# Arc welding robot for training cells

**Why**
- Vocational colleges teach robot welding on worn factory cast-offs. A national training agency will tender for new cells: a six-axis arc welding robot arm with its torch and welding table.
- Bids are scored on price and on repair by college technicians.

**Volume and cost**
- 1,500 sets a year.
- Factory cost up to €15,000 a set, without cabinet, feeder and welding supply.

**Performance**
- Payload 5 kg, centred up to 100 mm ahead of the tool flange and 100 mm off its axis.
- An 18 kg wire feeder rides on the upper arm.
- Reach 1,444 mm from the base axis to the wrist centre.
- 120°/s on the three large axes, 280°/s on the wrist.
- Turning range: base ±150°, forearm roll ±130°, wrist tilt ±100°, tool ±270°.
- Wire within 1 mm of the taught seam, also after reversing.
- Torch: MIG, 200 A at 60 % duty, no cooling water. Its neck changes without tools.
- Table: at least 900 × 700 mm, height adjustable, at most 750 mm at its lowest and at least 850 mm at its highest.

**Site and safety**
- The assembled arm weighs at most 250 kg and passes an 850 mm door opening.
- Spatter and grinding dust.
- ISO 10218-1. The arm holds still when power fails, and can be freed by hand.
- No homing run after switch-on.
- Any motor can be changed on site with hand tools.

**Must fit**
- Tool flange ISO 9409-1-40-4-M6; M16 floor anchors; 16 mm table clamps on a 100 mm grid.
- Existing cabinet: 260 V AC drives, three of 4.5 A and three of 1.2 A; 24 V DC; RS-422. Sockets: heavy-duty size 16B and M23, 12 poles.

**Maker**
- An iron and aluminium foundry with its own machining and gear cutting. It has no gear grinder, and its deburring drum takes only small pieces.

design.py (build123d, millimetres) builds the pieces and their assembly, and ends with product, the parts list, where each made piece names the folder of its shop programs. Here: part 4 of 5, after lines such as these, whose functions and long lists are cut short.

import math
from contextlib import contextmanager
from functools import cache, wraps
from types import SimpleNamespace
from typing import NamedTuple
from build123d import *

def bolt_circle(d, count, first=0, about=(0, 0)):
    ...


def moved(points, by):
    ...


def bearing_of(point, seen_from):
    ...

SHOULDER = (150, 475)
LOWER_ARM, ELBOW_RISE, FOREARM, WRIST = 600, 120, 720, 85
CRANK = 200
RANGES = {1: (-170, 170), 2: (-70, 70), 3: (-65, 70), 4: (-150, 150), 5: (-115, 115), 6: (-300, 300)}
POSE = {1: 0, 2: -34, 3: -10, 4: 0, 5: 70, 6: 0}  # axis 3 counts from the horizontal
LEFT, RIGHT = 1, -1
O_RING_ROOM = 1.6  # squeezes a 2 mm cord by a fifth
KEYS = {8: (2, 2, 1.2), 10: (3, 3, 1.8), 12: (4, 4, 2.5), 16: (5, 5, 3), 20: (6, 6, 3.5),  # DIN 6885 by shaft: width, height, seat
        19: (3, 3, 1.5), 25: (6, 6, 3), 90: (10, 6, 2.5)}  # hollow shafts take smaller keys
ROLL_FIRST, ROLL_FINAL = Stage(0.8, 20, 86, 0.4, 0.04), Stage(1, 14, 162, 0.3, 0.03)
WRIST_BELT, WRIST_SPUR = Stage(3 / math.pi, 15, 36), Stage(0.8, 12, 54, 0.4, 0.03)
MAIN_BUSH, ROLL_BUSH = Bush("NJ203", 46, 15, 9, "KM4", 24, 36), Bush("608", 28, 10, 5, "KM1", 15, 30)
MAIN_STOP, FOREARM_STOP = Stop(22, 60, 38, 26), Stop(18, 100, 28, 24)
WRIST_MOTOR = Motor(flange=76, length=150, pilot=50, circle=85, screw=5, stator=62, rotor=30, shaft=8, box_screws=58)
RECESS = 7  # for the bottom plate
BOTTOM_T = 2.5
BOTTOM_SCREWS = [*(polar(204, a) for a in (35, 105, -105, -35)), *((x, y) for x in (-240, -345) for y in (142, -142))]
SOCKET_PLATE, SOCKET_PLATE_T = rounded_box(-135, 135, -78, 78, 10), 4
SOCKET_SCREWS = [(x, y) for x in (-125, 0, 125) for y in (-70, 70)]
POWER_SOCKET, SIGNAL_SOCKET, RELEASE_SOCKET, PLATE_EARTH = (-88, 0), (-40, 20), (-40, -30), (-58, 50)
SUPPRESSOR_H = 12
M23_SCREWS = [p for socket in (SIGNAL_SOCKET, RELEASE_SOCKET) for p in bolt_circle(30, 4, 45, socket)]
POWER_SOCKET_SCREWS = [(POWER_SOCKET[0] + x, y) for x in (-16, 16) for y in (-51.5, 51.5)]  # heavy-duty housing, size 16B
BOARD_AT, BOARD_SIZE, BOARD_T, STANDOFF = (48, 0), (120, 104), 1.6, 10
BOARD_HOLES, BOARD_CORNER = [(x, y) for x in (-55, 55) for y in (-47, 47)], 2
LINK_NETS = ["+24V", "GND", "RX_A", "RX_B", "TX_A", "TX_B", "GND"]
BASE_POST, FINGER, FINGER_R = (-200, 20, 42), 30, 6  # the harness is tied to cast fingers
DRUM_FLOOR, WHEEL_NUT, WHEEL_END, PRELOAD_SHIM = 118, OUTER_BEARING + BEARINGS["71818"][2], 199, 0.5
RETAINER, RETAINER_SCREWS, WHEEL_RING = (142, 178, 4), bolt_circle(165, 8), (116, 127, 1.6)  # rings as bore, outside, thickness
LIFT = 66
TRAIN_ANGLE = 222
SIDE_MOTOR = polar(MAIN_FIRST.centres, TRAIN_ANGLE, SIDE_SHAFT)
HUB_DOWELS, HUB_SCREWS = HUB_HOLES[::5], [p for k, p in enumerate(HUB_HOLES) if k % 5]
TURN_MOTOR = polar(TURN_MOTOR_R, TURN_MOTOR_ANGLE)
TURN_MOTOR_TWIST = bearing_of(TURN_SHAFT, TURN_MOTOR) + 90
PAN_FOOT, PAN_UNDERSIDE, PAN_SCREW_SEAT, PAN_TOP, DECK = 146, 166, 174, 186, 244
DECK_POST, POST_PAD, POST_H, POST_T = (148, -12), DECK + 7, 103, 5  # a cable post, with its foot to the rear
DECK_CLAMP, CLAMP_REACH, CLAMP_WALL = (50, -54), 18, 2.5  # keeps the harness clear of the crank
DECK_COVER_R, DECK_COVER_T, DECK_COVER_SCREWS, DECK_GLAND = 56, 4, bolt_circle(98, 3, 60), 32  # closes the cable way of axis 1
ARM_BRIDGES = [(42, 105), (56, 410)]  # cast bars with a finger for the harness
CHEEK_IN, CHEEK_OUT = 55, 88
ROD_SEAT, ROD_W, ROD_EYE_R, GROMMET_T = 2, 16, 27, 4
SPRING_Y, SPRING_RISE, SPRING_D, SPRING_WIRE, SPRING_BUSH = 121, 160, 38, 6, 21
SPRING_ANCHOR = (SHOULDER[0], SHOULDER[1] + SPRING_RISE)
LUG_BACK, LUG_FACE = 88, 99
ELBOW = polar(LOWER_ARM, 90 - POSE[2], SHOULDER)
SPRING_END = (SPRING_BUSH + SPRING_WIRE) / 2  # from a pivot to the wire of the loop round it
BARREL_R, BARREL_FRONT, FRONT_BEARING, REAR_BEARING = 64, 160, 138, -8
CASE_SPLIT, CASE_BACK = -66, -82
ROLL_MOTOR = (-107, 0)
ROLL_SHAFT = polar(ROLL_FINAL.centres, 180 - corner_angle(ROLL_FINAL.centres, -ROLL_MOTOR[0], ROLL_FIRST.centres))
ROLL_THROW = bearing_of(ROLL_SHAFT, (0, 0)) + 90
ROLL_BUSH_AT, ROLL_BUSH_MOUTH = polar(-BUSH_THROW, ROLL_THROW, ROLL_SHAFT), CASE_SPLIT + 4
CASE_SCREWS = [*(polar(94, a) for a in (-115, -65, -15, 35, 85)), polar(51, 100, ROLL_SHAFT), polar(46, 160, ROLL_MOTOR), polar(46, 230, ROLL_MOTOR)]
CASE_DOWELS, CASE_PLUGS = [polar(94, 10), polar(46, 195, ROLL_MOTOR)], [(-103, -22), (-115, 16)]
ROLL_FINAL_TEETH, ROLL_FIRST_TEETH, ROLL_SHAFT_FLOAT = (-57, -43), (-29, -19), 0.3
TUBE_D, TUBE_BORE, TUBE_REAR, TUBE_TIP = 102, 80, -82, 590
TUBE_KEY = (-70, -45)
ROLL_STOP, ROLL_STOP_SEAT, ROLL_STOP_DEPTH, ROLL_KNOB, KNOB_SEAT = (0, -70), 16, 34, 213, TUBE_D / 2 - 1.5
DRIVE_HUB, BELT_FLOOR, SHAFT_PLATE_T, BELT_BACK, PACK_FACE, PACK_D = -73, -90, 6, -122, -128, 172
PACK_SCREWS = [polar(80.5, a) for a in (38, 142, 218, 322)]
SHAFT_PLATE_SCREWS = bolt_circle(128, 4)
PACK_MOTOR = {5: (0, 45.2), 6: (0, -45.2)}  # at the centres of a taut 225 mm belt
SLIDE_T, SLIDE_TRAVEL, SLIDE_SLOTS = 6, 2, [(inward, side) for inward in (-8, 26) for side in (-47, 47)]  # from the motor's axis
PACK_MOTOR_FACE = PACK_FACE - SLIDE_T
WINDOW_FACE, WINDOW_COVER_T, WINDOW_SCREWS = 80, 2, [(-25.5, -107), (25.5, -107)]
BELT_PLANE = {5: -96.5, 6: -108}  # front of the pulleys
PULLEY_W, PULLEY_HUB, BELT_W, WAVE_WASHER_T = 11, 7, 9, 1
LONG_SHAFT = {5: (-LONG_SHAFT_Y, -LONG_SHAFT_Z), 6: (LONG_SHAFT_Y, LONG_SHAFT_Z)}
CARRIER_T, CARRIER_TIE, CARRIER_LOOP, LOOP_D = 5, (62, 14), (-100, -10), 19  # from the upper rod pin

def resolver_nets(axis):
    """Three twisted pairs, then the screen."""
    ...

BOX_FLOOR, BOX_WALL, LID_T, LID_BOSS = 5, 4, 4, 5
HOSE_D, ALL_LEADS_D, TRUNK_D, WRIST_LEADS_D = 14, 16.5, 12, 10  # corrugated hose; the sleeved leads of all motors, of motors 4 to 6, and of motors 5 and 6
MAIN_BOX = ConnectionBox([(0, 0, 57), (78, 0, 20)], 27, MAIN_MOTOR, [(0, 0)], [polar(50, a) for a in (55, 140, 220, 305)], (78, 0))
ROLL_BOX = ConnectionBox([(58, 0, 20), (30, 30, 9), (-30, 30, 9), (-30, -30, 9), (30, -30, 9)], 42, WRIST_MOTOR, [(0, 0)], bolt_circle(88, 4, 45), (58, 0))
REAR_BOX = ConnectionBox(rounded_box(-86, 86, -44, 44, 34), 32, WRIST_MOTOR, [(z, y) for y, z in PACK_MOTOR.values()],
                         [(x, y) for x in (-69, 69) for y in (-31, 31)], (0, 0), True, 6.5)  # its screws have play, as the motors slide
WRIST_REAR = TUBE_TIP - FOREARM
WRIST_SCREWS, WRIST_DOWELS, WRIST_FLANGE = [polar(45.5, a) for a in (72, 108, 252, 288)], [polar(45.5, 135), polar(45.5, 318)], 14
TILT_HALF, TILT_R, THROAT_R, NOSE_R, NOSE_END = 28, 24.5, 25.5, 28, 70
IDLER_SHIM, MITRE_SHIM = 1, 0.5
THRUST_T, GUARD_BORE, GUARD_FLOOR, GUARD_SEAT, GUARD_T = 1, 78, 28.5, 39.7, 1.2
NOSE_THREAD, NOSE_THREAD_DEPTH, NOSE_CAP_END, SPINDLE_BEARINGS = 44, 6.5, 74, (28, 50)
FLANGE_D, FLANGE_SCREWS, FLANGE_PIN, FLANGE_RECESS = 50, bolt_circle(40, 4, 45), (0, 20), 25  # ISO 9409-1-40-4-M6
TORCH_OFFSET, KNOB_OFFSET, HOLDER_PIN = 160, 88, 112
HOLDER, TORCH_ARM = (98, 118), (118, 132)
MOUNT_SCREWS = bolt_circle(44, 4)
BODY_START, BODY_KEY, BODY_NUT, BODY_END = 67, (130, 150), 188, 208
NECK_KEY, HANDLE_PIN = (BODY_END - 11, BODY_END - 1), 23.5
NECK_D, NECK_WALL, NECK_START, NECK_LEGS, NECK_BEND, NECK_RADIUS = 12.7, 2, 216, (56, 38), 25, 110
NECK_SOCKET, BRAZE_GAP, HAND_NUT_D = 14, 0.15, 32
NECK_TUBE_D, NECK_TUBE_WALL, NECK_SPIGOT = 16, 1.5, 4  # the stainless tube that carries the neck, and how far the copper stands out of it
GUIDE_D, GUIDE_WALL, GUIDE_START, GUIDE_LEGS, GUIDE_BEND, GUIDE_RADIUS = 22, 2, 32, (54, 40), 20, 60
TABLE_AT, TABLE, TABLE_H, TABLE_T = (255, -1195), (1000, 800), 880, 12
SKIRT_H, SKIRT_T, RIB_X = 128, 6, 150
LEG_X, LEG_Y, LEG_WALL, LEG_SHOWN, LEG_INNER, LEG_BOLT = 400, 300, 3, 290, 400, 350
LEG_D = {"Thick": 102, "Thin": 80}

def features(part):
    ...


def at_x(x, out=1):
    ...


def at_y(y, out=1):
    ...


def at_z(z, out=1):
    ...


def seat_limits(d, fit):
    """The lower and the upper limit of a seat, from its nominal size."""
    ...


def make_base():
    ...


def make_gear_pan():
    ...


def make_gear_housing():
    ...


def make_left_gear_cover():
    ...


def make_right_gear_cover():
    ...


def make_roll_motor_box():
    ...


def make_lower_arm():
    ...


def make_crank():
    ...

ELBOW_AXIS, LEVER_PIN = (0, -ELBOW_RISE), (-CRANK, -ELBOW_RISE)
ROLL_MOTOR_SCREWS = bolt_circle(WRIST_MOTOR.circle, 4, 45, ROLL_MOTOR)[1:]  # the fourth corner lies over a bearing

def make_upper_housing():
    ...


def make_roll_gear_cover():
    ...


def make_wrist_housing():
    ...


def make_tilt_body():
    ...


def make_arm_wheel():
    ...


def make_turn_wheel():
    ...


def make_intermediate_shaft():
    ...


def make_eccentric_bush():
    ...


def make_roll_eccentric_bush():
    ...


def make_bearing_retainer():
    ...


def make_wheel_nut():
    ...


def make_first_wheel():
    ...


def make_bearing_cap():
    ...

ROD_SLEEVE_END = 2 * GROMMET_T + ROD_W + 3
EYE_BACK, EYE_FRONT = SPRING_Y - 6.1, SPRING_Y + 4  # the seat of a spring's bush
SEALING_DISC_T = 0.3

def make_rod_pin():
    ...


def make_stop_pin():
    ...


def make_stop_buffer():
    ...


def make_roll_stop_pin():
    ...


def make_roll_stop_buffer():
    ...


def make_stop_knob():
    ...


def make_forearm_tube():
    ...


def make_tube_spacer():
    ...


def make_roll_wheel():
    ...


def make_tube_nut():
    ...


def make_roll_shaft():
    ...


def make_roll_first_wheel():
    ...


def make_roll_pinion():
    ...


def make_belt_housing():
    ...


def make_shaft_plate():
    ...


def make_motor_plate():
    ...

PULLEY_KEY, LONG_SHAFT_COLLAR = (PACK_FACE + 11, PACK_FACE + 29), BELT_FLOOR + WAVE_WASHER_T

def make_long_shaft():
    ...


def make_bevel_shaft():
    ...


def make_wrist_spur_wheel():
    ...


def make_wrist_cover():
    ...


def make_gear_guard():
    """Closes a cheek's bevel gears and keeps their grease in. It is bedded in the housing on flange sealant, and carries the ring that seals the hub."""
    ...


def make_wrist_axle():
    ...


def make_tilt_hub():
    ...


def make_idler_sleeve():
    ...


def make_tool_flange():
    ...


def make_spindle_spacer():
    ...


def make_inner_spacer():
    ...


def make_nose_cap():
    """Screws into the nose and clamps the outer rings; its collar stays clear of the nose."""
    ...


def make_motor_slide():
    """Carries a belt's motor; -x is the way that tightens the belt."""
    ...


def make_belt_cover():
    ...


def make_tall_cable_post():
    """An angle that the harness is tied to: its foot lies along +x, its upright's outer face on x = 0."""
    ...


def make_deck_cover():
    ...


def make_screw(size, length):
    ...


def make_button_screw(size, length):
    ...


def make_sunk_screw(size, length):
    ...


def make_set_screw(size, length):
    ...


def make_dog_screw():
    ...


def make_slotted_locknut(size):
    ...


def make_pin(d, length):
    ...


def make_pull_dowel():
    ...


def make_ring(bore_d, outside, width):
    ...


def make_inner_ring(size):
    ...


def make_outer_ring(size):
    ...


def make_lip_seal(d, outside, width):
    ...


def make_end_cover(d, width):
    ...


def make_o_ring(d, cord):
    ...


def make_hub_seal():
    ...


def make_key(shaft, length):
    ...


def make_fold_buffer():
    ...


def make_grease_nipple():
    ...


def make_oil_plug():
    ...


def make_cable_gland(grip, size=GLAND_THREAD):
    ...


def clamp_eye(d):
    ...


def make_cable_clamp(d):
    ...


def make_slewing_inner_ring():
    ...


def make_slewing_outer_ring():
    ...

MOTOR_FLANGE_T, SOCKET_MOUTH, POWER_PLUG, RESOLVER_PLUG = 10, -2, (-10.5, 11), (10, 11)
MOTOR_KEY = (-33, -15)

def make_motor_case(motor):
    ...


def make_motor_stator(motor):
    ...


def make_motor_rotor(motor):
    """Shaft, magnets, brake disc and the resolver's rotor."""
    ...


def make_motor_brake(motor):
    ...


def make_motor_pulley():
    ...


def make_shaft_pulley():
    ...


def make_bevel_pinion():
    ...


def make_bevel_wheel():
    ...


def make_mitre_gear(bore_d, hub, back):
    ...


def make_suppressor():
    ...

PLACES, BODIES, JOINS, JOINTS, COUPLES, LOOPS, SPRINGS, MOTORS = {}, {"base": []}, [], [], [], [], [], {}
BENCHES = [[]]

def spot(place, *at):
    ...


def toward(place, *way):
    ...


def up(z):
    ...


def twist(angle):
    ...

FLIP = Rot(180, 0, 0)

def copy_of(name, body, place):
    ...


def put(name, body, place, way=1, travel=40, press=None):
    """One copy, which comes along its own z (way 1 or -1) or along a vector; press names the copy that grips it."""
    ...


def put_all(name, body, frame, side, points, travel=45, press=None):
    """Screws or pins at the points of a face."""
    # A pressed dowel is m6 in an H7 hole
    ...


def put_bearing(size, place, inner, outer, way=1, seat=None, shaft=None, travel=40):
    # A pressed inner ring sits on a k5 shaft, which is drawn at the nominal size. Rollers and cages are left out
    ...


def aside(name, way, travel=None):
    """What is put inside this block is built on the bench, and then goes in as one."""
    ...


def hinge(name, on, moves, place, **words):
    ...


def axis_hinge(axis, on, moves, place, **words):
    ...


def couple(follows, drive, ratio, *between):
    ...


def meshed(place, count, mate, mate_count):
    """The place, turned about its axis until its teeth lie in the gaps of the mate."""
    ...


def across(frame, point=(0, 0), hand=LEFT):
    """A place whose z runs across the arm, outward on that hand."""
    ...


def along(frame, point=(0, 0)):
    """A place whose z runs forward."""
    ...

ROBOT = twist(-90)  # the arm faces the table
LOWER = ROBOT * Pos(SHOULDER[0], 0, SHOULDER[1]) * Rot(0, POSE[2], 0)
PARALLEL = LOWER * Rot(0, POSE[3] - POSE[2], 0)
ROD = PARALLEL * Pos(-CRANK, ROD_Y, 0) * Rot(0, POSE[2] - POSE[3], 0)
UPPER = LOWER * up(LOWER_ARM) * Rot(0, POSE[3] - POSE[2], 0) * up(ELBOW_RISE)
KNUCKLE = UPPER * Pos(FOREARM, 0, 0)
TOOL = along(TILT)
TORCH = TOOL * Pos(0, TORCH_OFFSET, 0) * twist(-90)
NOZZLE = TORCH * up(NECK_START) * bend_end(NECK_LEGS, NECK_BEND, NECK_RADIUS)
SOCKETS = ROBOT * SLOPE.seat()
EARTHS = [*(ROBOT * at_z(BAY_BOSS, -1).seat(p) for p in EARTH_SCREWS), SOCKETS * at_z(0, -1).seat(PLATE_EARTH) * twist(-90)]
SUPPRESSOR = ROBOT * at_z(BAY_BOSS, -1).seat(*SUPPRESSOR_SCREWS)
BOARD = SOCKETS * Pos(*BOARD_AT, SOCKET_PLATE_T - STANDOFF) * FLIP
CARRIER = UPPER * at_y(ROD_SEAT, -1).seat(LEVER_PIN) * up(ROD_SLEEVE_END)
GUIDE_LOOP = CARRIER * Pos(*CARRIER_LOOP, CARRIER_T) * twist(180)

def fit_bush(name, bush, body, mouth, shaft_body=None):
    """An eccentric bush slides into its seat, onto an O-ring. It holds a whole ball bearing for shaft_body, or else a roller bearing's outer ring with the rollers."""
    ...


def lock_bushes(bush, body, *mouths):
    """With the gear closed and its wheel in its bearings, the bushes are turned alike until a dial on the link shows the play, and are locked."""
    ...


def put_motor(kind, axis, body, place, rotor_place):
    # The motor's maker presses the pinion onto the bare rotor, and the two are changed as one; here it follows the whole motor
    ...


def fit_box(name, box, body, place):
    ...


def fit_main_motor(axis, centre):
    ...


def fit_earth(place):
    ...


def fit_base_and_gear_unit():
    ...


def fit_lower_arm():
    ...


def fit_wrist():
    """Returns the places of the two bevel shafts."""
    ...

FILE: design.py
def fit_gear_4():
    centre, rearward = along(UPPER), toward(UPPER, -1, 0, 0)
    shaft_place = meshed(along(UPPER, ROLL_SHAFT), ROLL_FINAL.pinion, centre, ROLL_FINAL.wheel)
    mouth = along(UPPER, ROLL_BUSH_AT) * twist(ROLL_THROW) * up(ROLL_BUSH_MOUTH) * FLIP
    housing, body = put("Upper housing", "upper arm", UPPER), "axis 4 intermediate"
    put("Rod pin", "upper arm", UPPER * at_y(ROD_SEAT, -1).seat(LEVER_PIN), press=housing)
    rings = [put_bearing("71818", centre * up(FRONT_BEARING), "forearm", "upper arm", 1, housing),
             put_bearing("71818", centre * up(REAR_BEARING), "forearm", "upper arm", -1, housing, travel=80)]
    put("Shaft seal 100x120x8", "upper arm", centre * up(BARREL_FRONT) * FLIP, -1, press=housing)
    pin = put("Roll stop pin", "upper arm", along(UPPER, ROLL_STOP) * up(BARREL_FRONT - ROLL_STOP_DEPTH), press=housing)
    put("Roll stop buffer", "upper arm", along(UPPER, ROLL_STOP) * up(ROLL_KNOB - FOREARM_STOP.buffer_length / 2), press=pin)
    tube = put("Forearm tube", "forearm", centre, travel=260)
    knob = centre * at_y(KNOB_SEAT).seat((0, ROLL_KNOB))
    put("Stop knob", "forearm", knob)
    put("Cap screw M8x25, thread lock", "forearm", knob * up(14))
    with aside(body, rearward, 80):
        shaft = put("Roll shaft", body, shaft_place)
        put("Key 3x3x10", body, shaft_place * up(ROLL_FIRST_TEETH[0]), toward(shaft_place, 1, 0, 0), 15)
        first = put("Roll first wheel", body, shaft_place, press=shaft)
        put_bearing("608", shaft_place * up(-12), body, "upper arm", shaft=shaft)  # pressed on at the bench; its outer ring slides into the housing
    put("Tube spacer", "forearm", centre, -1, 80)
    put("Key 10x6x25", "forearm", centre * up(TUBE_KEY[0]), [toward(centre, 8, 0, 0), toward(centre, 0, 0, -50)])
    wheel = put("Roll wheel", "forearm", centre, -1, 50)
    put_all("Dowel pin 4x14", "upper arm", UPPER, at_x(CASE_SPLIT + 7, -1), CASE_DOWELS, press=housing)
    with aside("roll cover", rearward, 30):
        cover = put("Roll gear cover", "upper arm", UPPER)
        put("Shaft seal 120x140x8", "upper arm", centre * up(CASE_SPLIT - 12), press=cover)
        fit_bush("Roll eccentric bush", ROLL_BUSH, "upper arm", mouth, body)  # the roll wheel wouldn't pass this bearing, so it slides onto a hardened g5 journal
    put_all("Cap screw M5x20", "upper arm", UPPER, at_x(CASE_SPLIT - 10, -1), CASE_SCREWS)
    put_all("Oil plug", "upper arm", UPPER, at_x(CASE_BACK + 2, -1), CASE_PLUGS)
    lock_bushes(ROLL_BUSH, "upper arm", mouth)  # later, either flat of the belt housing uncovers its stem
    drum = put("Belt housing", "forearm", centre, -1, 30)
    put("O-ring 105x2", "forearm", centre * up(DRIVE_HUB - 1.35), -1, 55, press=drum)
    put("Tube nut", "forearm", centre, -1, 50)  # with thread lock, which seals the thread too
    place = along(UPPER, ROLL_MOTOR) * twist(-90)
    turning = meshed(place, ROLL_FIRST.pinion, shaft_place, ROLL_FIRST.wheel)
    put("O-ring 50x2", "upper arm", place * up(-O_RING_ROOM / 2))
    with aside("motor 4", toward(place), 35):
        rotor = put_motor("Wrist", 4, "upper arm", place, turning)
        put("Key 2x2x18", "axis 4 rotor", turning * up(MOTOR_KEY[0]), toward(turning, 1, 0, 0), 15)
        pinion = put("Roll pinion", "axis 4 rotor", turning, -1, press=rotor)
    put_all("Cap screw M5x20", "upper arm", UPPER, at_x(MOTOR_FLANGE_T), ROLL_MOTOR_SCREWS)
    fit_box("Roll motor box", ROLL_BOX, "upper arm", MOTORS[4].back)
    JOINS.extend([ring, tube, "press"] for ring in rings)  # a push fit: the tube's nut holds and preloads them through their balls
    axis_hinge(4, "upper arm", "forearm", centre * up(70))
    hinge(body, "upper arm", body, shaft_place * up(-40))
    couple(body, "axis 4", -ROLL_FINAL.ratio, shaft, wheel)
    couple("axis 4 rotor", body, -ROLL_FIRST.ratio, pinion, first)


def fit_belt_motor(axis, place):
    """The pulley enters its slack belt; the slide is then drawn outward until the belt sounds its note, and is clamped."""
    body, corners = f"axis {axis} rotor", bolt_circle(WRIST_MOTOR.circle, 4, 45)
    seat = place * up(PACK_MOTOR_FACE - BELT_PLANE[axis])
    seat = seat if axis == 5 else seat * up(PULLEY_W) * FLIP
    with aside(f"motor {axis}", toward(place), 45):
        rotor = put_motor("Wrist", axis, "forearm", place, place)
        put("Motor slide", "forearm", place * up(-SLIDE_T), -1)
        put_all("Washer 5x10", "forearm", place, at_z(MOTOR_FLANGE_T), corners)
        put_all("Cap screw M5x16", "forearm", place, at_z(MOTOR_FLANGE_T + 1), corners)
        pulley = put("Motor pulley", body, seat, toward(place, 0, 0, -1))
        put("Dog screw M3x4, thread lock", body, seat * at_x(WRIST_MOTOR.shaft / 2 - KEYS[8][2] + 4).seat((0, PULLEY_W + PULLEY_HUB / 2)), travel=10)
    JOINS.append([pulley, rotor, "glue"])  # retaining compound
    put_all("Washer 5x15", "forearm", place, at_z(0), SLIDE_SLOTS)
    put_all("Cap screw M5x16", "forearm", place, at_z(1.2), SLIDE_SLOTS)
    return pulley


def fit_wrist_drives(bevel_places):
    centre, rearward, turns = along(UPPER), toward(UPPER, -1, 0, 0), {5: 0, 6: 180}
    places = {axis: meshed(along(UPPER, LONG_SHAFT[axis]), WRIST_SPUR.pinion, bevel_places[axis], WRIST_SPUR.wheel) for axis in turns}
    pulleys, belts = {}, {}
    for k, (axis, place) in enumerate(places.items(), 1):
        body = f"axis {axis} long shaft"
        with aside(body, rearward, 750):  # its front end slides into the wrist's bearing, and a wave washer keeps it there
            shaft = put("Long shaft", body, place)
            put_bearing("688", place * up(LONG_SHAFT_COLLAR - 5), body, "forearm", -1, shaft=shaft)
        hinge(body, "forearm", body, place * up(BELT_FLOOR))
        couple(body, f"axis {axis} bevel shaft", -WRIST_SPUR.ratio, shaft, f"Wrist spur wheel-{k}")
    with aside("shaft plate", rearward, 45):
        put("Shaft plate", "forearm", centre)
        put_all("Wave washer", "forearm", centre, at_z(BELT_FLOOR - 5), LONG_SHAFT.values())
    put_all("Cap screw M4x12", "forearm", centre, at_z(BELT_FLOOR - SHAFT_PLATE_T, -1), SHAFT_PLATE_SCREWS)
    for axis, place in places.items():
        body = f"axis {axis} long shaft"
        put("Key 2x2x18", body, place * up(PULLEY_KEY[0]), [toward(place, 4, 0, 0), toward(centre, 0, 0, -40)])
        with aside(f"pulley {axis}", rearward, 40):
            seat = place * up(BELT_PLANE[axis] - PULLEY_W)
            pulleys[axis] = put("Shaft pulley", body, seat)
            put("Set screw M4x8, thread lock", body, seat * at_x(-12, -1).seat((0, PULLEY_W / 2)), travel=15)
        belts[axis] = copy_of("Toothed belt", "forearm", centre * twist(turns[axis]) * up(BELT_PLANE[axis] - (PULLEY_W + BELT_W) / 2))
        BENCHES[-1].append({"put": [belts[axis]], "in_place": "wound"})  # looped over its flanged pulley while the housing is open
    put("Motor plate", "forearm", centre, -1)
    put_all("Cap screw M5x16", "forearm", centre, at_z(PACK_FACE, -1), PACK_SCREWS)
    for axis, turn in turns.items():
        pulley = fit_belt_motor(axis, UPPER * at_x(PACK_MOTOR_FACE, -1).seat(PACK_MOTOR[axis]) * twist(90 + turn))
        COUPLES.append({"follows": f"axis {axis} rotor", "drive": f"axis {axis} long shaft", "between": [pulley, pulleys[axis]], "belt": belts[axis]})
    for turn in turns.values():
        put("Belt cover", "forearm", centre * twist(turn) * at_x(WINDOW_FACE).seat(), travel=20)
        put_all("Button screw M4x8", "forearm", centre * twist(turn), at_x(WINDOW_FACE + WINDOW_COVER_T), WINDOW_SCREWS, 20)
    fit_box("Rear motor box", REAR_BOX, "forearm", PACK_BACK)


PACK_BACK = UPPER * at_x(PACK_MOTOR_FACE - WRIST_MOTOR.length, -1).seat() * twist(90)


def fit_upper_arm():
    with aside("upper arm", toward(UPPER), 150):
        fit_gear_4()
        put_all("Dowel pin 4x14", "forearm", UPPER, at_x(TUBE_TIP - 8), WRIST_DOWELS, press="Forearm tube-1")
        with aside("wrist", toward(UPPER, 1, 0, 0), 40):
            bevel_places = fit_wrist()
        for y, z in WRIST_SCREWS:
            put("Cap screw M6x25", "forearm", KNUCKLE * at_x(WRIST_REAR + WRIST_FLANGE).seat((y, z)), [toward(KNUCKLE, 28, 0, 0), toward(KNUCKLE, 0, 0, z)])
        fit_wrist_drives(bevel_places)
    for hand in (LEFT, RIGHT):
        place = across(UPPER, ELBOW_AXIS, hand)
        put("Elbow spindle", "upper arm", place, travel=60)
        put("Locknut KM7", "upper arm", place * up(CHEEK_OUT), travel=60)  # jams the spindle's thread once the preload is set
    hinge("elbow", "lower arm", "upper arm", across(UPPER, ELBOW_AXIS))


def fit_linkage():
    ends = [("crank", PARALLEL * at_y(ROD_SEAT, -1).seat((-CRANK, 0))), ("upper arm", UPPER * at_y(ROD_SEAT, -1).seat(LEVER_PIN))]
    for body, place in ends:
        put("Rod grommet", body, place, travel=25)
    with aside("tie rod", [toward(ROBOT, 0, -18, 0), toward(ROD, -60, 0, -20), toward(ROBOT, -400, 0, 0)]):
        rod = put("Tie rod", "tie rod", ROD)
        for k, (body, place) in enumerate(ends, 1):
            put_bearing("NUP203", place * up(GROMMET_T + 2), body, "tie rod", 1, rod, f"Rod pin-{k}")  # packed with grease between the grommets
    for body, place in ends:
        put("Rod grommet", body, place * up(ROD_SLEEVE_END - 3) * FLIP, -1, 15)
        put("Rod sleeve", body, place, travel=15)
    put("Cap screw M8x25, thread lock", "crank", ends[0][1] * up(ROD_SLEEVE_END), travel=30)
    put("Cable carrier", "upper arm", CARRIER, travel=15)
    put("Cap screw M8x25, thread lock", "upper arm", CARRIER * up(CARRIER_T), travel=30)
    put("Guide loop", "upper arm", GUIDE_LOOP, travel=20)
    put("Button screw M5x10, thread lock", "upper arm", GUIDE_LOOP * up(1.2), travel=30)
    hinge("rod foot", "crank", "tie rod", across(ROD))
    LOOPS.append({"between": ["tie rod", "upper arm"], "at": spot(ROD, 0, 0, LOWER_ARM), "axis": toward(across(ROD))})


def fit_springs():
    lean = Rot(0, 90 - bearing_of(ELBOW, SPRING_ANCHOR), 0)
    for hand, swinging in ((LEFT, "left spring"), (RIGHT, "right spring")):
        pivots = {"frame": across(ROBOT, SPRING_ANCHOR, hand), "upper arm": across(ROBOT, ELBOW, hand)}
        place = ROBOT * Pos(SPRING_ANCHOR[0], hand * SPRING_Y, SPRING_ANCHOR[1]) * lean
        put("Spring pin", "frame", pivots["frame"], travel=70)
        put("Washer 8x21", "frame", pivots["frame"] * up(LUG_BACK) * FLIP, travel=15)
        put("Button screw M8x16, thread lock", "frame", pivots["frame"] * up(LUG_BACK - 4) * FLIP, travel=20)
        ends = [pivot * up(SPRING_Y) for pivot in pivots.values()]
        for body, pivot in zip((swinging, "upper arm"), pivots.values()):
            put("Spring bush", body, pivot * up(EYE_BACK))
        spring = put("Balancing spring", swinging, place * up(-SPRING_END), toward(pivots["frame"]), 45)
        for body, pivot in pivots.items():
            put("Washer 10x28", body, pivot * up(EYE_FRONT))
            put("Lock nut M10", body, pivot * up(EYE_FRONT + 4))
        hinge(swinging, "frame", swinging, ends[0])
        LOOPS.append({"between": [swinging, "upper arm"], "type": "slot", "at": spot(ends[1]), "axis": toward(ends[1]), "along": toward(place)})
        SPRINGS.append({"copy": spring, "from": [swinging, spot(ends[0])], "to": ["upper arm", spot(ends[1])]})


def fit_socket_plate():
    top = at_z(SOCKET_PLATE_T)
    with aside("socket plate", toward(SOCKETS), 60):
        sheet = put("Socket plate", "base", SOCKETS)
        for point in moved(BOARD_HOLES, BOARD_AT):
            put("Standoff M3x10", "base", SOCKETS * top.seat(point) * FLIP, -1, press=sheet)
        put("Power socket", "base", SOCKETS * top.seat(POWER_SOCKET))
        put_all("Button screw M4x8", "base", SOCKETS, top.below(-4), POWER_SOCKET_SCREWS)
        put("Signal socket", "base", SOCKETS * top.seat(SIGNAL_SOCKET))
        put("Release socket", "base", SOCKETS * top.seat(RELEASE_SOCKET))
        put_all("Cap screw M3x6", "base", SOCKETS, top.below(-2.5), M23_SCREWS)
        put("Link plug", "base", SOCKETS * top.seat(RELEASE_SOCKET))
        fit_earth(EARTHS[2])
        put("Measuring board", "base", BOARD)
        put_all("Cap screw M3x6", "base", BOARD, at_z(BOARD_T), BOARD_HOLES)
    put_all("Button screw M5x12", "base", SOCKETS, top, SOCKET_SCREWS)


def close_covers():
    # The harness comes with its plugs on. They pass the glands' bare holes, the rear lid's before it is shut, and the split glands then close round the hoses
    boxes = [*(("Main", MAIN_BOX, "frame", MOTORS[axis].back) for axis in (1, 2, 3)), ("Roll", ROLL_BOX, "upper arm", MOTORS[4].back), ("Rear", REAR_BOX, "forearm", PACK_BACK)]
    for axis, (name, box, body, place) in enumerate(boxes, 1):
        top = at_z(box.depth + LID_T)
        put(f"{name} motor lid", body, place * up(box.depth))
        put_all("Button screw M4x12", body, place, top, box.lid_screws)
        gland, side = ("Rear cable gland", top) if box.gland_in_lid else ("Cable gland", at_z(0, -1))
        MOTORS[axis].gland = put(gland, body, place * side.seat(box.gland), travel=15)
    put("Deck cable gland", "frame", ROBOT * up(POST_PAD + DECK_COVER_T), travel=15)
    put("Bottom plate", "base", ROBOT * up(RECESS - BOTTOM_T), -1)
    put_all("Button screw M5x12", "base", ROBOT, at_z(RECESS - BOTTOM_T, -1), BOTTOM_SCREWS)


def fit_torch():
    # The welding supply, the feeder with its cable, and the hose pack, whose liner runs on through the neck to the contact tip, are outside equipment and left out
    put("Dowel pin 6x16", "tool", TOOL * Pos(*FLANGE_PIN, WRIST - 9), press="Tool flange-1")
    put("Torch mount", "tool", TOOL)
    put_all("Cap screw M6x20", "tool", TOOL, at_z(WRIST + 12), FLANGE_SCREWS)
    with aside("torch arm", toward(TOOL), 40):
        arm = put("Torch arm", "tool", TOOL * up(TORCH_ARM[0]))
        put("Dowel pin 6x16", "tool", TOOL * Pos(0, HOLDER_PIN, TORCH_ARM[0] - 7), -1, press=arm)
    put_all("Cap screw M5x20", "tool", TOOL, at_z(TORCH_ARM[1] - 6), MOUNT_SCREWS)
    with aside("torch", toward(TOOL, 0, 0, -1), 9):
        holder = put("Torch holder", "tool", TOOL * up(HOLDER[0]))
        put("Dowel pin 4x14", "tool", TORCH * Pos(HANDLE_PIN, 0, HOLDER[1] - 7), press=holder)
        put("Torch rear housing", "tool", TORCH, -1)
        put("Cable guide", "tool", TORCH * up(GUIDE_START) * FLIP)  # screwed home, and pointed by turning the housing before the locknut is tightened
        put("Torch body", "tool", TORCH, travel=60)
        put("Key 6x6x20", "tool", TORCH * up(BODY_KEY[0]), toward(TORCH, 1, 0, 0), 15)
        put("Torch handle", "tool", TORCH, travel=100)
        put("Wave spring", "tool", TORCH * up(BODY_NUT - 1.5))  # keeps the plastic housings tight on the holder
        put("Locknut KM5", "tool", TORCH * up(BODY_NUT))
    put("Holder knob", "tool", TOOL * Pos(0, KNOB_OFFSET, 0), -1, 45)
    put("O-ring 13x1.5", "tool", TORCH * up(BODY_END - 14.4))
    with aside("neck", toward(TORCH), 20):
        sleeve = put("Neck sleeve", "tool", TORCH)
        put("Key 5x5x10", "tool", TORCH * up(NECK_KEY[0]), toward(TORCH, 1, 0, 0), 15, press=sleeve)  # tight in a P9 seat, which is drawn at the nominal size
        nut = put("Hand nut", "tool", TORCH)
        with aside("neck tubes", toward(TORCH), 40):  # slid together while they are straight, and bent as one; the programs bend each by itself
            copper, neck = put("Swan neck", "tool", TORCH * up(NECK_START - NECK_SPIGOT)), copy_of("Neck tube", "tool", TORCH * up(NECK_START))
            BENCHES[-1].append({"put": [neck], "along": copper})
        JOINS.extend([tube, sleeve, "solder"] for tube in (copper, neck))  # silver-brazed, at the far end to each other too, in a jig that holds the bend in line with the key
    for name, place in (("Neck jacket", TORCH * up(NECK_START + NECK_SOCKET)), ("Hand nut grip", TORCH)):
        BENCHES[-1].append({"put": [copy_of(name, "tool", place)], "along": neck})
    JOINS.append(["Hand nut grip-1", nut, "press"])
    put("Gas diffuser", "tool", NOZZLE)
    put("Contact tip", "tool", NOZZLE)
    put("Nozzle insulator", "tool", NOZZLE, travel=90)
    put("Gas nozzle", "tool", NOZZLE, travel=90)


def fit_table():
    table, down = Pos(*TABLE_AT, 0), (0, 0, -1)
    middle = table * up(TABLE_H - TABLE_T - SKIRT_H / 2)
    with aside("table", (0, -1, 0), 300):
        top = put("Table top", "base", table * up(TABLE_H - TABLE_T))
        legs = [(name, table * Pos(x, y, 0)) for name, x in (("Thick", -LEG_X), ("Thin", LEG_X)) for y in (-LEG_Y, LEG_Y)]
        welded = [put(f"{name} table leg", "base", place, down) for name, place in legs]
        welded += [put("Cross skirt", "base", middle * twist(turn) * at_x(x).seat(), down) for x in (RIB_X, TABLE[0] / 2 - SKIRT_T) for turn in (0, 180)]
        welded += [put("Long skirt", "base", middle * twist(turn) * at_y(TABLE[1] / 2 - SKIRT_T).seat(), down) for turn in (0, 180)]
        JOINS.extend([part, top, "weld"] for part in welded)  # stitched MAG fillets
        for name, place in legs:
            put(f"{name} leg extension", "base", place, down, 130)
            put("Cap screw M8x12", "base", place * at_y(LEG_D[name] / 2).seat((0, LEG_BOLT)))


def assemble():
    fit_base_and_gear_unit()
    fit_lower_arm()
    fit_upper_arm()
    fit_linkage()
    fit_springs()
    fit_main_motor(1, ROBOT * Pos(*TURN_MOTOR, LIFT) * twist(TURN_MOTOR_TWIST))
    for axis, hand in ((2, RIGHT), (3, LEFT)):
        fit_main_motor(axis, across(ROBOT, SIDE_MOTOR, hand) * twist(-hand * TRAIN_ANGLE))
    fit_socket_plate()
    close_covers()
    fit_torch()
    fit_table()


# ================================================================ Wiring
# The control cabinet is left out; its two floor cables plug into the sockets of the base.
#   Motor power: 3 x 260 V AC from the cabinet's drive unit, 4.5 A (13 A peak) to motors 1 to 3, 1.2 A (3.6 A peak) to motors 4 to 6; power socket, three pins a motor.
#   Earth: the power socket's own PE contact closes first and opens last. Its two terminals go to a screw in the base and to one in the socket plate; the motors' earths go to a second screw in the base.
#   Brakes: 24 V DC, 0.5 A each, from the cabinet's brake contactor over the link plug on the release socket. The stop buttons drop the motor and brake contactors,
#     and the brakes close. To move the arm by hand, the plug makes way for a hand-held box, which feeds each brake from its own battery and takes the coil's energy itself.
#     The suppressor takes the coils' energy when the contactor opens. Pin 20 of the power socket, the cabinet's unswitched 24 V, stays free.
#   Motor temperature: the six PTC sensors in series, on two pins of the power socket, to the cabinet's stop circuit. The link plug closes their loop, so the motors are off while it is out.
#   Measuring: 24 V DC, 0.3 A, and RS-422 through the signal socket to J7 of the measuring board, which makes 15 V, 5 V and 3.3 V and reads the resolvers on J1 to J6.
#     Their screens end on pin 7. Without the 24 V, the board's cell keeps it counting turns.
# From the base's finger on, all leads lie in an earthed copper braid under a spatter-proof cover: corrugated hose to motors 1 to 4, silicone and glass sleeve wherever they move.
# At axis 1 they lie untied in a half turn round the base, which spreads the twist over the whole free length.
# At axis 4 the rear gland grips them, and they turn freely in the guide loop, so that the twist spreads back to the tie on the carrier.
FREE_LENGTHS = {"link": 115, "power": 230, "earth 1": 175, "earth 2": 75, "earth 3": 70, "earths": 115, "release": 225, "brakes": 95, "brake return": 105, "suppressor": 150,
                "neck": 750, "deck clamp": 190, "deck": 170, "arm foot": 268, "arm head": 310, "carrier front": 332,
                **{f"{end} {axis}": length for end, lengths in {"board": (205, 205, 215, 215, 235, 235), "gland": (215, 370, 370, 420, 760), "motor": (88, 88, 88, 65, 60, 60),
                                                                "resolver": (100, 100, 100, 80, 66, 66)}.items() for axis, length in enumerate(lengths, 1)}}

def arm_harness():
    ends, holds, runs, wires, cables = {}, {}, [], [], []

    def hold(name, place, at, way, **words):
        holds[name] = {**words, "at": spot(place, *at), "along": toward(place, *way)}

    def run(start, end, place=ROBOT, *points, **words):
        runs.append({"via": [start, FREE_LENGTHS[end], *(spot(place, *p) for p in points), end], **words})

    hose, sleeve, off = "conduit 10", "sleeve", TRUNK_D / 2 + 2.6

    power, signal, release = (SOCKETS * Pos(*at, SOCKET_PLATE_T - depth) * FLIP for at, depth in ((POWER_SOCKET, 14), (SIGNAL_SOCKET, 12), (RELEASE_SOCKET, 12)))
    ends["power"] = {"on": "Power socket-1", "by": "ferrule", "at": spot(power), "out": toward(power),
                     "pins": {str(k + 1): spot(power, 5 * (k % 4 - 1.5), 5 * (k // 4 - 2.5), 0) for k in range(23) if k != 19} | {"PE1": spot(power, 0, 30, 0), "PE2": spot(power, 0, -30, 0)}}
    for k, place in enumerate(EARTHS, 1):
        ends[f"earth {k}"] = {"on": f"Earth screw-{k}", "by": "ring M5", "at": spot(place, 0, 0, 0.6), "out": toward(place, -1, 0, 0), "row": toward(place)}
    ends["earths"] = {"by": "splice", "at": spot(ROBOT, -275, 45, 20), "along": toward(ROBOT, -1, 1, 0)}
    ends["signal"] = {"on": "Signal socket-1", "by": "solder", "at": spot(signal), "out": toward(signal),
                      "pins": {str(k): spot(signal, *p, 0) for k, p in enumerate(bolt_circle(10, len(LINK_NETS)), 1)}}
    ends["release"] = {"on": "Release socket-1", "by": "ferrule", "at": spot(release), "out": toward(release),
                       "pins": {str(k): spot(release, *p, 0) for k, p in enumerate(bolt_circle(14, 10), 1)}}
    ends["brakes"] = {"by": "splice", "at": spot(ROBOT, -250, -40, 25), "along": toward(ROBOT, -1, -1, 0)}
    ends["brake return"] = {"by": "splice", "at": spot(ROBOT, -275, -30, 20), "along": toward(ROBOT, -1, -1, 0)}
    ends["suppressor"] = {"on": "Brake suppressor-1", "by": "lead", "at": spot(SUPPRESSOR, -26, 0, SUPPRESSOR_H / 2), "out": toward(SUPPRESSOR, -1, 0, 0), "row": toward(SUPPRESSOR, 0, 1, 0), "pitch": 6}
    hold("base", ROBOT, (BASE_POST[0] + 20, BASE_POST[1] - FINGER_R - 9, BASE_POST[2]), (1, 0, 0), tie="Base-1")
    hold("neck", ROBOT, (0, 0, POST_PAD + DECK_COVER_T + 12), (0, 0, 1), by="Deck cable gland-1")
    hold("deck clamp", ROBOT * Pos(*DECK_CLAMP, DECK), (0, *clamp_eye(TRUNK_D)), (1, 0, 0), by="Cable clamp-1")
    hold("deck", ROBOT, (DECK_POST[0] - POST_T - off, DECK_POST[1], POST_PAD + POST_H - 10), (0, 0, 1), tie="Tall cable post-1")
    for name, (x, z) in zip(("arm foot", "arm head"), ARM_BRIDGES):
        hold(name, LOWER, (x - FINGER_R - off, 0, z + 20), (0, 0, 1), tie="Lower arm-1")
    hold("carrier front", CARRIER, (*CARRIER_TIE, CARRIER_T + off), (-1, 0, 0), tie="Cable carrier-1")
    run("base", "power", ROBOT, (-235, 25, 42), (-280, 80, 60), cover="ties")
    run("power", "earth 1", ROBOT, (-295, 118, 45))
    run("power", "earth 3")
    run("earths", "earth 2")
    run("base", "release", ROBOT, (-235, 12, 42), (-285, 32, 42), cover="ties")
    for end in ("earths", "brakes", "brake return", "suppressor"):
        run("base", end)
    wires += [["PE", start, end, "1.5 mm2 green-yellow"] for start, end in (("power.PE1", "earth 1.1"), ("earths.1", "earth 2.1"), ("power.PE2", "earth 3.1"))]
    wires += [["BRAKE", "power.19", "brakes.1", "AWG20 red", 3], ["BRAKE", "release.1", "brakes.1", "AWG20 red", 3],
              ["BRAKE_0V", "power.21", "brake return.1", "AWG20 blue", 3], ["BRAKE_0V", "release.2", "brake return.1", "AWG20 blue", 3],
              ["BRAKE", "suppressor.1", "brakes.1", "AWG20 red", 0], ["BRAKE_0V", "suppressor.2", "brake return.1", "AWG20 blue", 0]]
    sensors = ["power.22", "release.9", "release.10", *(f"motor {axis}.{pin}" for axis in RANGES for pin in (7, 8)), "power.23"]
    wires += [[f"PTC{k}", start, end, "AWG24 white PTFE flex", 0.01] for k, (start, end) in enumerate(zip(sensors[::2], sensors[1::2]))]
    run("base", "neck", ROBOT, (-115, -35, 35), (-55, -115, 28), (45, -135, 25), (120, -70, 25), (105, 0, 30), (45, 12, 50), (3, 0, 100), (0, 0, 180), cover=sleeve)
    run("neck", "deck clamp", ROBOT, (-16, -22, 300), (-22, -58, 288), (5, -74, 259), cover=sleeve)
    run("deck clamp", "deck", ROBOT, (105, -60, 261), (131, -22, 295), cover=sleeve)
    run("deck", "arm foot", ROBOT, (SHOULDER[0], -10, SHOULDER[1]), cover=sleeve)
    run("arm foot", "arm head", cover=sleeve)
    run("arm head", "carrier front", LOWER, (0, -8, LOWER_ARM - 10), cover=sleeve)

    for axis, motor in sorted(MOTORS.items()):
        gland = f"gland {min(axis, 5)}"
        if axis < 6:
            kind, number = motor.gland.split("-")
            hold(gland, PLACES[kind][int(number) - 1], (0, 0, 12), (0, 0, -1), by=motor.gland)
        for name, plug, at in ((f"motor {axis}", "Mini-Fit 2x4", POWER_PLUG), (f"resolver {axis}", "JST XH 7", RESOLVER_PLUG)):
            ends[name] = {"on": motor.case, "by": plug, "at": spot(motor.back, SOCKET_MOUTH, *at), "out": toward(motor.back, 1, 0, 0), "row": toward(motor.back, 0, 1, 0),
                          "keyed": "by a numbered sleeve"}
            run(gland, name)
        ends[f"board {axis}"] = {"board": "Measuring board-1", "ref": f"J{axis}", "keyed": "by a numbered sleeve"}
        run("base", f"board {axis}")
        size, amps = ("AWG20", 4.5) if axis <= 3 else ("AWG22", 1.2)
        leads = [(f"M{axis}_{phase}", f"power.{3 * axis - 2 + k}", f"{size} {colour}", amps) for k, (phase, colour) in enumerate(zip("UVW", ("black", "brown", "grey")))]
        leads += [("PE", "earths.1", f"{size} green-yellow", 0), ("BRAKE_0V", "brake return.1", "AWG24 blue", 0.5), (f"BRAKE{axis}", f"release.{axis + 2}", "AWG24 red", 0.5)]
        wires += [[net, start, f"motor {axis}.{pin}", f"{wire} PTFE flex", load] for pin, (net, start, wire, load) in enumerate(leads, 1)]
        cores = zip(resolver_nets(axis), ("white", "brown", "green", "yellow", "grey", "pink", "black"))  # the last is the screen's sleeved drain wire
        cables.append({"kind": "3x2x0.14 screened twisted pair robot cable", "d": 4.5, "from": f"board {axis}", "to": f"resolver {axis}",
                       "cores": [[net, str(pin), str(pin), colour, 0.02] for pin, (net, colour) in enumerate(cores, 1)]})
    run("neck", "gland 1", ROBOT, (-40, 25, 305), (-72, 85, 320), cover=hose)
    run("neck", "gland 2", ROBOT, (-35, -30, 305), (-62, -110, 287), cover=hose)
    run("neck", "gland 3", ROBOT, (-35, 30, 300), (-62, 110, 285), cover=hose)
    run("carrier front", "gland 4", UPPER, (-180, -70, -92), (-135, -107, -76), (0, -107, -72), cover=hose)
    through = [spot(UPPER.inverse() * place, *at) for place, at in ((CARRIER, (0, 20, 15)), (GUIDE_LOOP, (0, *clamp_eye(LOOP_D))))]
    run("carrier front", "gland 5", UPPER, *through, (-400, -34, -135), (-490, -24, -135), (-540, -14, -66), (-490, -3, 2), (-410, 0, 0), cover=sleeve)

    ends["link"] = {"board": "Measuring board-1", "ref": "J7"}
    link = {"name": "Controller link", "after": "Measuring board-1", "ends": {name: ends.pop(name) for name in ("signal", "link")},
            "runs": [{"via": ["signal", FREE_LENGTHS["link"], "link"], "cover": "twisted"}],
            "wires": [[net, f"signal.{pin}", f"link.{pin}", f"AWG24 {colour}", 0.3 if pin < 3 else 0.03]
                      for pin, (net, colour) in enumerate(zip(LINK_NETS, ("red", "blue", "white", "brown", "green", "yellow", "black")), 1)]}
    return [link, {"name": "Arm", "after": "Main motor box-3", "ends": ends, "holds": holds, "runs": runs, "wires": wires, "cables": cables}]


# ================================================================ Words of the product
ORANGE, TORCH_GREY, GEAR_STEEL = "#e8641c paint", "#69696b", "case-hardening steel 16MnCr5"
MAIN_SERVO = "AC servo motor 260 V, 1.1 kW, 3.5 N m, 3000 rpm, with brake 5 N m and resolver"
WRIST_SERVO = "AC servo motor 260 V, 200 W, 0.6 N m, 3000 rpm, with brake 1 N m and resolver"
DRIVES = {1: (300, 550, 120), 2: (350, 900, 120), 3: (300, 450, 120), 4: (24, 35, 280), 5: (18, 30, 280), 6: (8, 15, 280)}  # rated and peak N m, degrees a second
# The taught path: approach, an L-shaped seam over the table, retreat, home. Axes 1 to 6, seconds, arc on.
WELD_PATH = [((3.5, -18.5, -13.5, 6, 78, 0), 0.6, False), ((1, -25.5, -6, 14, 65, 0), 0.4, False), ((1, -8.5, -2, 14, 61, 0), 0.7, True),
             ((1, 9, -2, 14, 61, 0), 0.7, True), ((0.5, 26, -6.5, 14, 65.5, 0), 0.6, True), ((8.5, 28, -8, 0.5, 67, 12.5), 0.4, True),
             ((16.5, 33.5, -10.5, -12, 72.5, 25), 0.4, True), ((25.5, 43, -14, -25, 79, 40), 0.5, True), ((26.5, 22, -23.5, -20, 95, 31.5), 0.7, False),
             (tuple(POSE.values()), 1.2, False)]


def threads_of(part):
    turned_on = [{"male": f.male, "d": f.d, "pitch": f.pitch, "from": [0, 0, f.start], "to": [0, 0, f.end]} for f in features(part) if f.kind == "thread"]
    return turned_on + [{"male": False, "d": f.d, "pitch": f.pitch, "from": f.side.point(p), "to": f.side.point(p, f.depth)} for f in features(part) if f.kind in ("tap", "chase") for p in f.points]


def close_sizes(part):
    """Each seat in its fit; dowel holes, and the lesser seats of a dowelled piece, in their true places to its main bore."""
    dowels = [{"at": spot(f.side.seat(p, 4)), "position": 0.05} for f in features(part) if f.kind == "drill" and f.ream and len(f.points) == 2 and f.points != HUB_DOWELS for p in f.points]
    seats = [{"at": spot(f.side.seat(p, f.depth / 2)), "d": f.d - f.tight, "size": [round(limit + f.tight, 3) for limit in seat_limits(f.d, f.fit)],
              **({"position": 0.05} if dowels and f.d < 100 else {})}
             for f in features(part) if f.kind == "bore" and f.fit for p in f.points]
    return {"features": dowels + seats}


def made(make, material, finish):
    threads = threads_of(make())
    return {"folder": make.__name__.removeprefix("make_"), "material": material, "finish": finish, **({"threads": threads} if threads else {})}


def bought(name, finish=None, **words):
    return {"bought": name, **({"finish": finish} if finish else {}), **words}


if __name__ == "__main__":
    assemble()
    assembly = Compound(children=[
        PLACES["Base"][0] * make_base(),  # Base-1
        *[place * make_ring(5.3, 10, 0.6) for place in PLACES["Earth lock washer"]],  # Earth lock washer
        *[place * make_screw(5, 10) for place in PLACES["Earth screw"]],  # Earth screw
        PLACES["Brake suppressor"][0] * make_suppressor(),  # Brake suppressor-1
        *[place * make_stop_pin() for place in PLACES["Stop pin"]],  # Stop pin
        *[place * make_stop_buffer() for place in PLACES["Stop buffer"]],  # Stop buffer
        PLACES["Gear housing"][0] * make_gear_housing(),  # Gear housing-1
        PLACES["Shaft seal 70x85x8"][0] * make_lip_seal(70, 85, 8),  # Shaft seal 70x85x8-1
        *[place * make_eccentric_bush() for place in PLACES["Eccentric bush"]],  # Eccentric bush
        *[place * make_o_ring(MAIN_BUSH.o_ring, 2) for place in PLACES["O-ring 24x2"]],  # O-ring 24x2
        *[place * make_slotted_locknut("KM4") for place in PLACES["Locknut KM4, thread lock"]],  # Locknut KM4, thread lock
        *[place * make_inner_ring("NJ203") for place in PLACES["Bearing NJ203 inner ring"]],  # Bearing NJ203 inner ring
        *[place * make_outer_ring("NJ203") for place in PLACES["Bearing NJ203 outer ring"]],  # Bearing NJ203 outer ring
        *[place * make_intermediate_shaft() for place in PLACES["Intermediate shaft"]],  # Intermediate shaft
        *[place * make_key(20, 12) for place in PLACES["Key 6x6x12"]],  # Key 6x6x12
        *[place * make_first_wheel() for place in PLACES["First wheel"]],  # First wheel
        PLACES["Turn wheel"][0] * make_turn_wheel(),  # Turn wheel-1
        *[place * make_pin(6, 16) for place in PLACES["Dowel pin 6x16"]],  # Dowel pin 6x16
        PLACES["Gear pan"][0] * make_gear_pan(),  # Gear pan-1
        PLACES["Shaft seal 130x150x10"][0] * make_lip_seal(130, 150, 10),  # Shaft seal 130x150x10-1
        *[place * make_screw(6, 25) for place in PLACES["Cap screw M6x25"]],  # Cap screw M6x25
        PLACES["Slewing bearing inner ring"][0] * make_slewing_inner_ring(),  # Slewing bearing inner ring-1
        PLACES["Slewing bearing outer ring"][0] * make_slewing_outer_ring(),  # Slewing bearing outer ring-1
        *[place * make_screw(8, 25) for place in PLACES["Cap screw M8x25, thread lock"]],  # Cap screw M8x25, thread lock
        *[place * make_oil_plug() for place in PLACES["Oil plug"]],  # Oil plug
        *[place * make_lip_seal(120, 140, 8) for place in PLACES["Shaft seal 120x140x8"]],  # Shaft seal 120x140x8
        *[place * make_inner_ring("71824") for place in PLACES["Bearing 71824 inner ring"]],  # Bearing 71824 inner ring
        *[place * make_outer_ring("71824") for place in PLACES["Bearing 71824 outer ring"]],  # Bearing 71824 outer ring
        *[place * make_arm_wheel() for place in PLACES["Arm wheel"]],  # Arm wheel
        *[place * make_bearing_retainer() for place in PLACES["Bearing retainer"]],  # Bearing retainer
        *[place * make_ring(*WHEEL_RING) for place in PLACES["Spiral retaining ring"]],  # Spiral retaining ring
        *[place * make_wheel_nut() for place in PLACES["Wheel nut"]],  # Wheel nut
        PLACES["Right gear cover"][0] * make_right_gear_cover(),  # Right gear cover-1
        *[place * make_inner_ring("71818") for place in PLACES["Bearing 71818 inner ring"]],  # Bearing 71818 inner ring
        *[place * make_outer_ring("71818") for place in PLACES["Bearing 71818 outer ring"]],  # Bearing 71818 outer ring
        PLACES["Left gear cover"][0] * make_left_gear_cover(),  # Left gear cover-1
        PLACES["Deck cover"][0] * make_deck_cover(),  # Deck cover-1
        PLACES["Deck cable gland"][0] * make_cable_gland(ALL_LEADS_D, DECK_GLAND),  # Deck cable gland-1
        *[place * make_button_screw(5, 12) for place in PLACES["Button screw M5x12, thread lock"]],  # Button screw M5x12, thread lock
        PLACES["Tall cable post"][0] * make_tall_cable_post(),  # Tall cable post-1
        PLACES["Cable clamp"][0] * make_cable_clamp(TRUNK_D),  # Cable clamp-1
        *[place * make_button_screw(5, 10) for place in PLACES["Button screw M5x10, thread lock"]],  # Button screw M5x10, thread lock
        *[place * make_screw(8, 55) for place in PLACES["Cap screw M8x55"]],  # Cap screw M8x55
        PLACES["Lower arm"][0] * make_lower_arm(),  # Lower arm-1
        *[place * make_fold_buffer() for place in PLACES["Fold buffer"]],  # Fold buffer
        *[place * make_inner_ring("32005") for place in PLACES["Bearing 32005 inner ring"]],  # Bearing 32005 inner ring
        *[place * make_outer_ring("32005") for place in PLACES["Bearing 32005 outer ring"]],  # Bearing 32005 outer ring
        *[place * make_ring(25.1, 46.6, SEALING_DISC_T) for place in PLACES["Sealing disc"]],  # Sealing disc
        PLACES["Bearing 6008 inner ring"][0] * make_inner_ring("6008"),  # Bearing 6008 inner ring-1
        PLACES["Bearing 6008 outer ring"][0] * make_outer_ring("6008"),  # Bearing 6008 outer ring-1
        PLACES["Crank"][0] * make_crank(),  # Crank-1
        *[place * make_rod_pin() for place in PLACES["Rod pin"]],  # Rod pin
        *[place * make_pull_dowel() for place in PLACES["Pull dowel 10x40"]],  # Pull dowel 10x40
        *[place * make_screw(10, 40) for place in PLACES["Cap screw M10x40, thread lock"]],  # Cap screw M10x40, thread lock
        *[place * make_end_cover(80, 10) for place in PLACES["End cover 80x10"]],  # End cover 80x10
        *[place * make_ring(90.2, 97, PRELOAD_SHIM) for place in PLACES["Preload shim"]],  # Preload shim
        *[place * make_o_ring(115, 2) for place in PLACES["O-ring 115x2"]],  # O-ring 115x2
        *[place * make_bearing_cap() for place in PLACES["Bearing cap"]],  # Bearing cap
        PLACES["Upper housing"][0] * make_upper_housing(),  # Upper housing-1
        PLACES["Shaft seal 100x120x8"][0] * make_lip_seal(100, 120, 8),  # Shaft seal 100x120x8-1
        PLACES["Forearm tube"][0] * make_forearm_tube(),  # Forearm tube-1
        PLACES["Stop knob"][0] * make_stop_knob(),  # Stop knob-1
        PLACES["Roll stop pin"][0] * make_roll_stop_pin(),  # Roll stop pin-1
        PLACES["Roll stop buffer"][0] * make_roll_stop_buffer(),  # Roll stop buffer-1
        *[place * make_inner_ring("608") for place in PLACES["Bearing 608 inner ring"]],  # Bearing 608 inner ring
        *[place * make_outer_ring("608") for place in PLACES["Bearing 608 outer ring"]],  # Bearing 608 outer ring
        PLACES["Roll shaft"][0] * make_roll_shaft(),  # Roll shaft-1
        PLACES["Key 3x3x10"][0] * make_key(10, 10),  # Key 3x3x10-1
        PLACES["Roll first wheel"][0] * make_roll_first_wheel(),  # Roll first wheel-1
        PLACES["Tube spacer"][0] * make_tube_spacer(),  # Tube spacer-1
        PLACES["Key 10x6x25"][0] * make_key(90, 25),  # Key 10x6x25-1
        PLACES["Roll wheel"][0] * make_roll_wheel(),  # Roll wheel-1
        *[place * make_pin(4, 14) for place in PLACES["Dowel pin 4x14"]],  # Dowel pin 4x14
        PLACES["Roll gear cover"][0] * make_roll_gear_cover(),  # Roll gear cover-1
        PLACES["Roll eccentric bush"][0] * make_roll_eccentric_bush(),  # Roll eccentric bush-1
        PLACES["O-ring 15x2"][0] * make_o_ring(ROLL_BUSH.o_ring, 2),  # O-ring 15x2-1
        PLACES["Locknut KM1, thread lock"][0] * make_slotted_locknut("KM1"),  # Locknut KM1, thread lock-1
        *[place * make_screw(5, 20) for place in PLACES["Cap screw M5x20"]],  # Cap screw M5x20
        PLACES["Belt housing"][0] * make_belt_housing(),  # Belt housing-1
        PLACES["O-ring 105x2"][0] * make_o_ring(105, 2),  # O-ring 105x2-1
        PLACES["Tube nut"][0] * make_tube_nut(),  # Tube nut-1
        PLACES["O-ring 50x2"][0] * make_o_ring(50, 2),  # O-ring 50x2-1
        *[place * make_motor_case(WRIST_MOTOR) for place in PLACES["Wrist motor case"]],  # Wrist motor case
        *[place * make_motor_stator(WRIST_MOTOR) for place in PLACES["Wrist motor stator"]],  # Wrist motor stator
        *[place * make_motor_brake(WRIST_MOTOR) for place in PLACES["Wrist motor brake"]],  # Wrist motor brake
        *[place * make_ring(21, 37, 16) for place in PLACES["Wrist motor resolver"]],  # Wrist motor resolver
        *[place * make_motor_rotor(WRIST_MOTOR) for place in PLACES["Wrist motor rotor"]],  # Wrist motor rotor
        PLACES["Roll pinion"][0] * make_roll_pinion(),  # Roll pinion-1
        PLACES["Roll motor box"][0] * make_roll_motor_box(),  # Roll motor box-1
        *[place * make_screw(4, 12) for place in PLACES["Cap screw M4x12"]],  # Cap screw M4x12
        *[place * make_cable_gland(HOSE_D) for place in PLACES["Cable gland"]],  # Cable gland
        PLACES["Wrist housing"][0] * make_wrist_housing(),  # Wrist housing-1
        *[place * make_gear_guard() for place in PLACES["Gear guard"]],  # Gear guard
        *[place * make_inner_ring("686") for place in PLACES["Bearing 686 inner ring"]],  # Bearing 686 inner ring
        *[place * make_outer_ring("686") for place in PLACES["Bearing 686 outer ring"]],  # Bearing 686 outer ring
        *[place * make_bevel_shaft() for place in PLACES["Bevel shaft"]],  # Bevel shaft
        *[place * make_inner_ring("6902") for place in PLACES["Bearing 6902 inner ring"]],  # Bearing 6902 inner ring
        *[place * make_outer_ring("6902") for place in PLACES["Bearing 6902 outer ring"]],  # Bearing 6902 outer ring
        *[place * make_bevel_pinion() for place in PLACES["Bevel pinion"]],  # Bevel pinion
        *[place * make_ring(5.3, 15, 1.2) for place in PLACES["Washer 5x15"]],  # Washer 5x15
        *[place * make_wrist_spur_wheel() for place in PLACES["Wrist spur wheel"]],  # Wrist spur wheel
        PLACES["Tilt body"][0] * make_tilt_body(),  # Tilt body-1
        PLACES["Tool flange"][0] * make_tool_flange(),  # Tool flange-1
        PLACES["Nose cap"][0] * make_nose_cap(),  # Nose cap-1
        PLACES["Shaft seal 25x32x4"][0] * make_lip_seal(25, 32, 4),  # Shaft seal 25x32x4-1
        *[place * make_inner_ring("6004") for place in PLACES["Bearing 6004 inner ring"]],  # Bearing 6004 inner ring
        *[place * make_outer_ring("6004") for place in PLACES["Bearing 6004 outer ring"]],  # Bearing 6004 outer ring
        PLACES["Spindle spacer"][0] * make_spindle_spacer(),  # Spindle spacer-1
        PLACES["Inner spacer"][0] * make_inner_spacer(),  # Inner spacer-1
        PLACES["Mitre shim"][0] * make_ring(12.1, 26, MITRE_SHIM),  # Mitre shim-1
        *[place * make_key(12, 8) for place in PLACES["Key 4x4x8"]],  # Key 4x4x8
        PLACES["Spindle mitre gear"][0] * make_mitre_gear(12, 26, SPINDLE_BEARINGS[0] - MITRE_SHIM),  # Spindle mitre gear-1
        *[place * make_grease_nipple() for place in PLACES["Grease nipple"]],  # Grease nipple
        *[place * make_hub_seal() for place in PLACES["Hub seal"]],  # Hub seal
        PLACES["Tilt hub"][0] * make_tilt_hub(),  # Tilt hub-1
        *[place * make_bevel_wheel() for place in PLACES["Bevel wheel"]],  # Bevel wheel
        *[place * make_sunk_screw(4, 20) for place in PLACES["Sunk screw M4x20, thread lock"]],  # Sunk screw M4x20, thread lock
        PLACES["Bearing 6900 inner ring"][0] * make_inner_ring("6900"),  # Bearing 6900 inner ring-1
        PLACES["Bearing 6900 outer ring"][0] * make_outer_ring("6900"),  # Bearing 6900 outer ring-1
        PLACES["Idler sleeve"][0] * make_idler_sleeve(),  # Idler sleeve-1
        PLACES["Idler shim"][0] * make_ring(19.1, 33, IDLER_SHIM),  # Idler shim-1
        *[place * make_ring(10.01, 14, 10) for place in PLACES["Needle bearing"]],  # Needle bearing
        PLACES["Key 3x3x12"][0] * make_key(19, 12),  # Key 3x3x12-1
        PLACES["Idler mitre gear"][0] * make_mitre_gear(19, 30, TILT_HALF),  # Idler mitre gear-1
        PLACES["Bearing 61806 inner ring"][0] * make_inner_ring("61806"),  # Bearing 61806 inner ring-1
        PLACES["Bearing 61806 outer ring"][0] * make_outer_ring("61806"),  # Bearing 61806 outer ring-1
        *[place * make_sunk_screw(4, 10) for place in PLACES["Sunk screw M4x10, thread lock"]],  # Sunk screw M4x10, thread lock
        PLACES["Thrust washer"][0] * make_ring(10.1, 24, THRUST_T),  # Thrust washer-1
        *[place * make_wrist_cover() for place in PLACES["Wrist cover"]],  # Wrist cover
        *[place * make_button_screw(4, 12) for place in PLACES["Button screw M4x12"]],  # Button screw M4x12
        PLACES["Backlash shim"][0] * make_ring(10.1, 13, THRUST_T),  # Backlash shim-1
        PLACES["Wrist axle"][0] * make_wrist_axle(),  # Wrist axle-1
        *[place * make_long_shaft() for place in PLACES["Long shaft"]],  # Long shaft
        PLACES["Shaft plate"][0] * make_shaft_plate(),  # Shaft plate-1
        *[place * make_ring(12, 15.8, WAVE_WASHER_T) for place in PLACES["Wave washer"]],  # Wave washer
        *[place * make_inner_ring("688") for place in PLACES["Bearing 688 inner ring"]],  # Bearing 688 inner ring
        *[place * make_outer_ring("688") for place in PLACES["Bearing 688 outer ring"]],  # Bearing 688 outer ring
        *[place * make_key(8, 18) for place in PLACES["Key 2x2x18"]],  # Key 2x2x18
        *[place * make_shaft_pulley() for place in PLACES["Shaft pulley"]],  # Shaft pulley
        *[place * make_set_screw(4, 8) for place in PLACES["Set screw M4x8, thread lock"]],  # Set screw M4x8, thread lock
        PLACES["Motor plate"][0] * make_motor_plate(),  # Motor plate-1
        *[place * make_screw(5, 16) for place in PLACES["Cap screw M5x16"]],  # Cap screw M5x16
        *[place * make_motor_pulley() for place in PLACES["Motor pulley"]],  # Motor pulley
        *[place * make_dog_screw() for place in PLACES["Dog screw M3x4, thread lock"]],  # Dog screw M3x4, thread lock
        *[place * make_motor_slide() for place in PLACES["Motor slide"]],  # Motor slide
        *[place * make_ring(5.3, 10, 1) for place in PLACES["Washer 5x10"]],  # Washer 5x10
        *[place * make_belt_cover() for place in PLACES["Belt cover"]],  # Belt cover
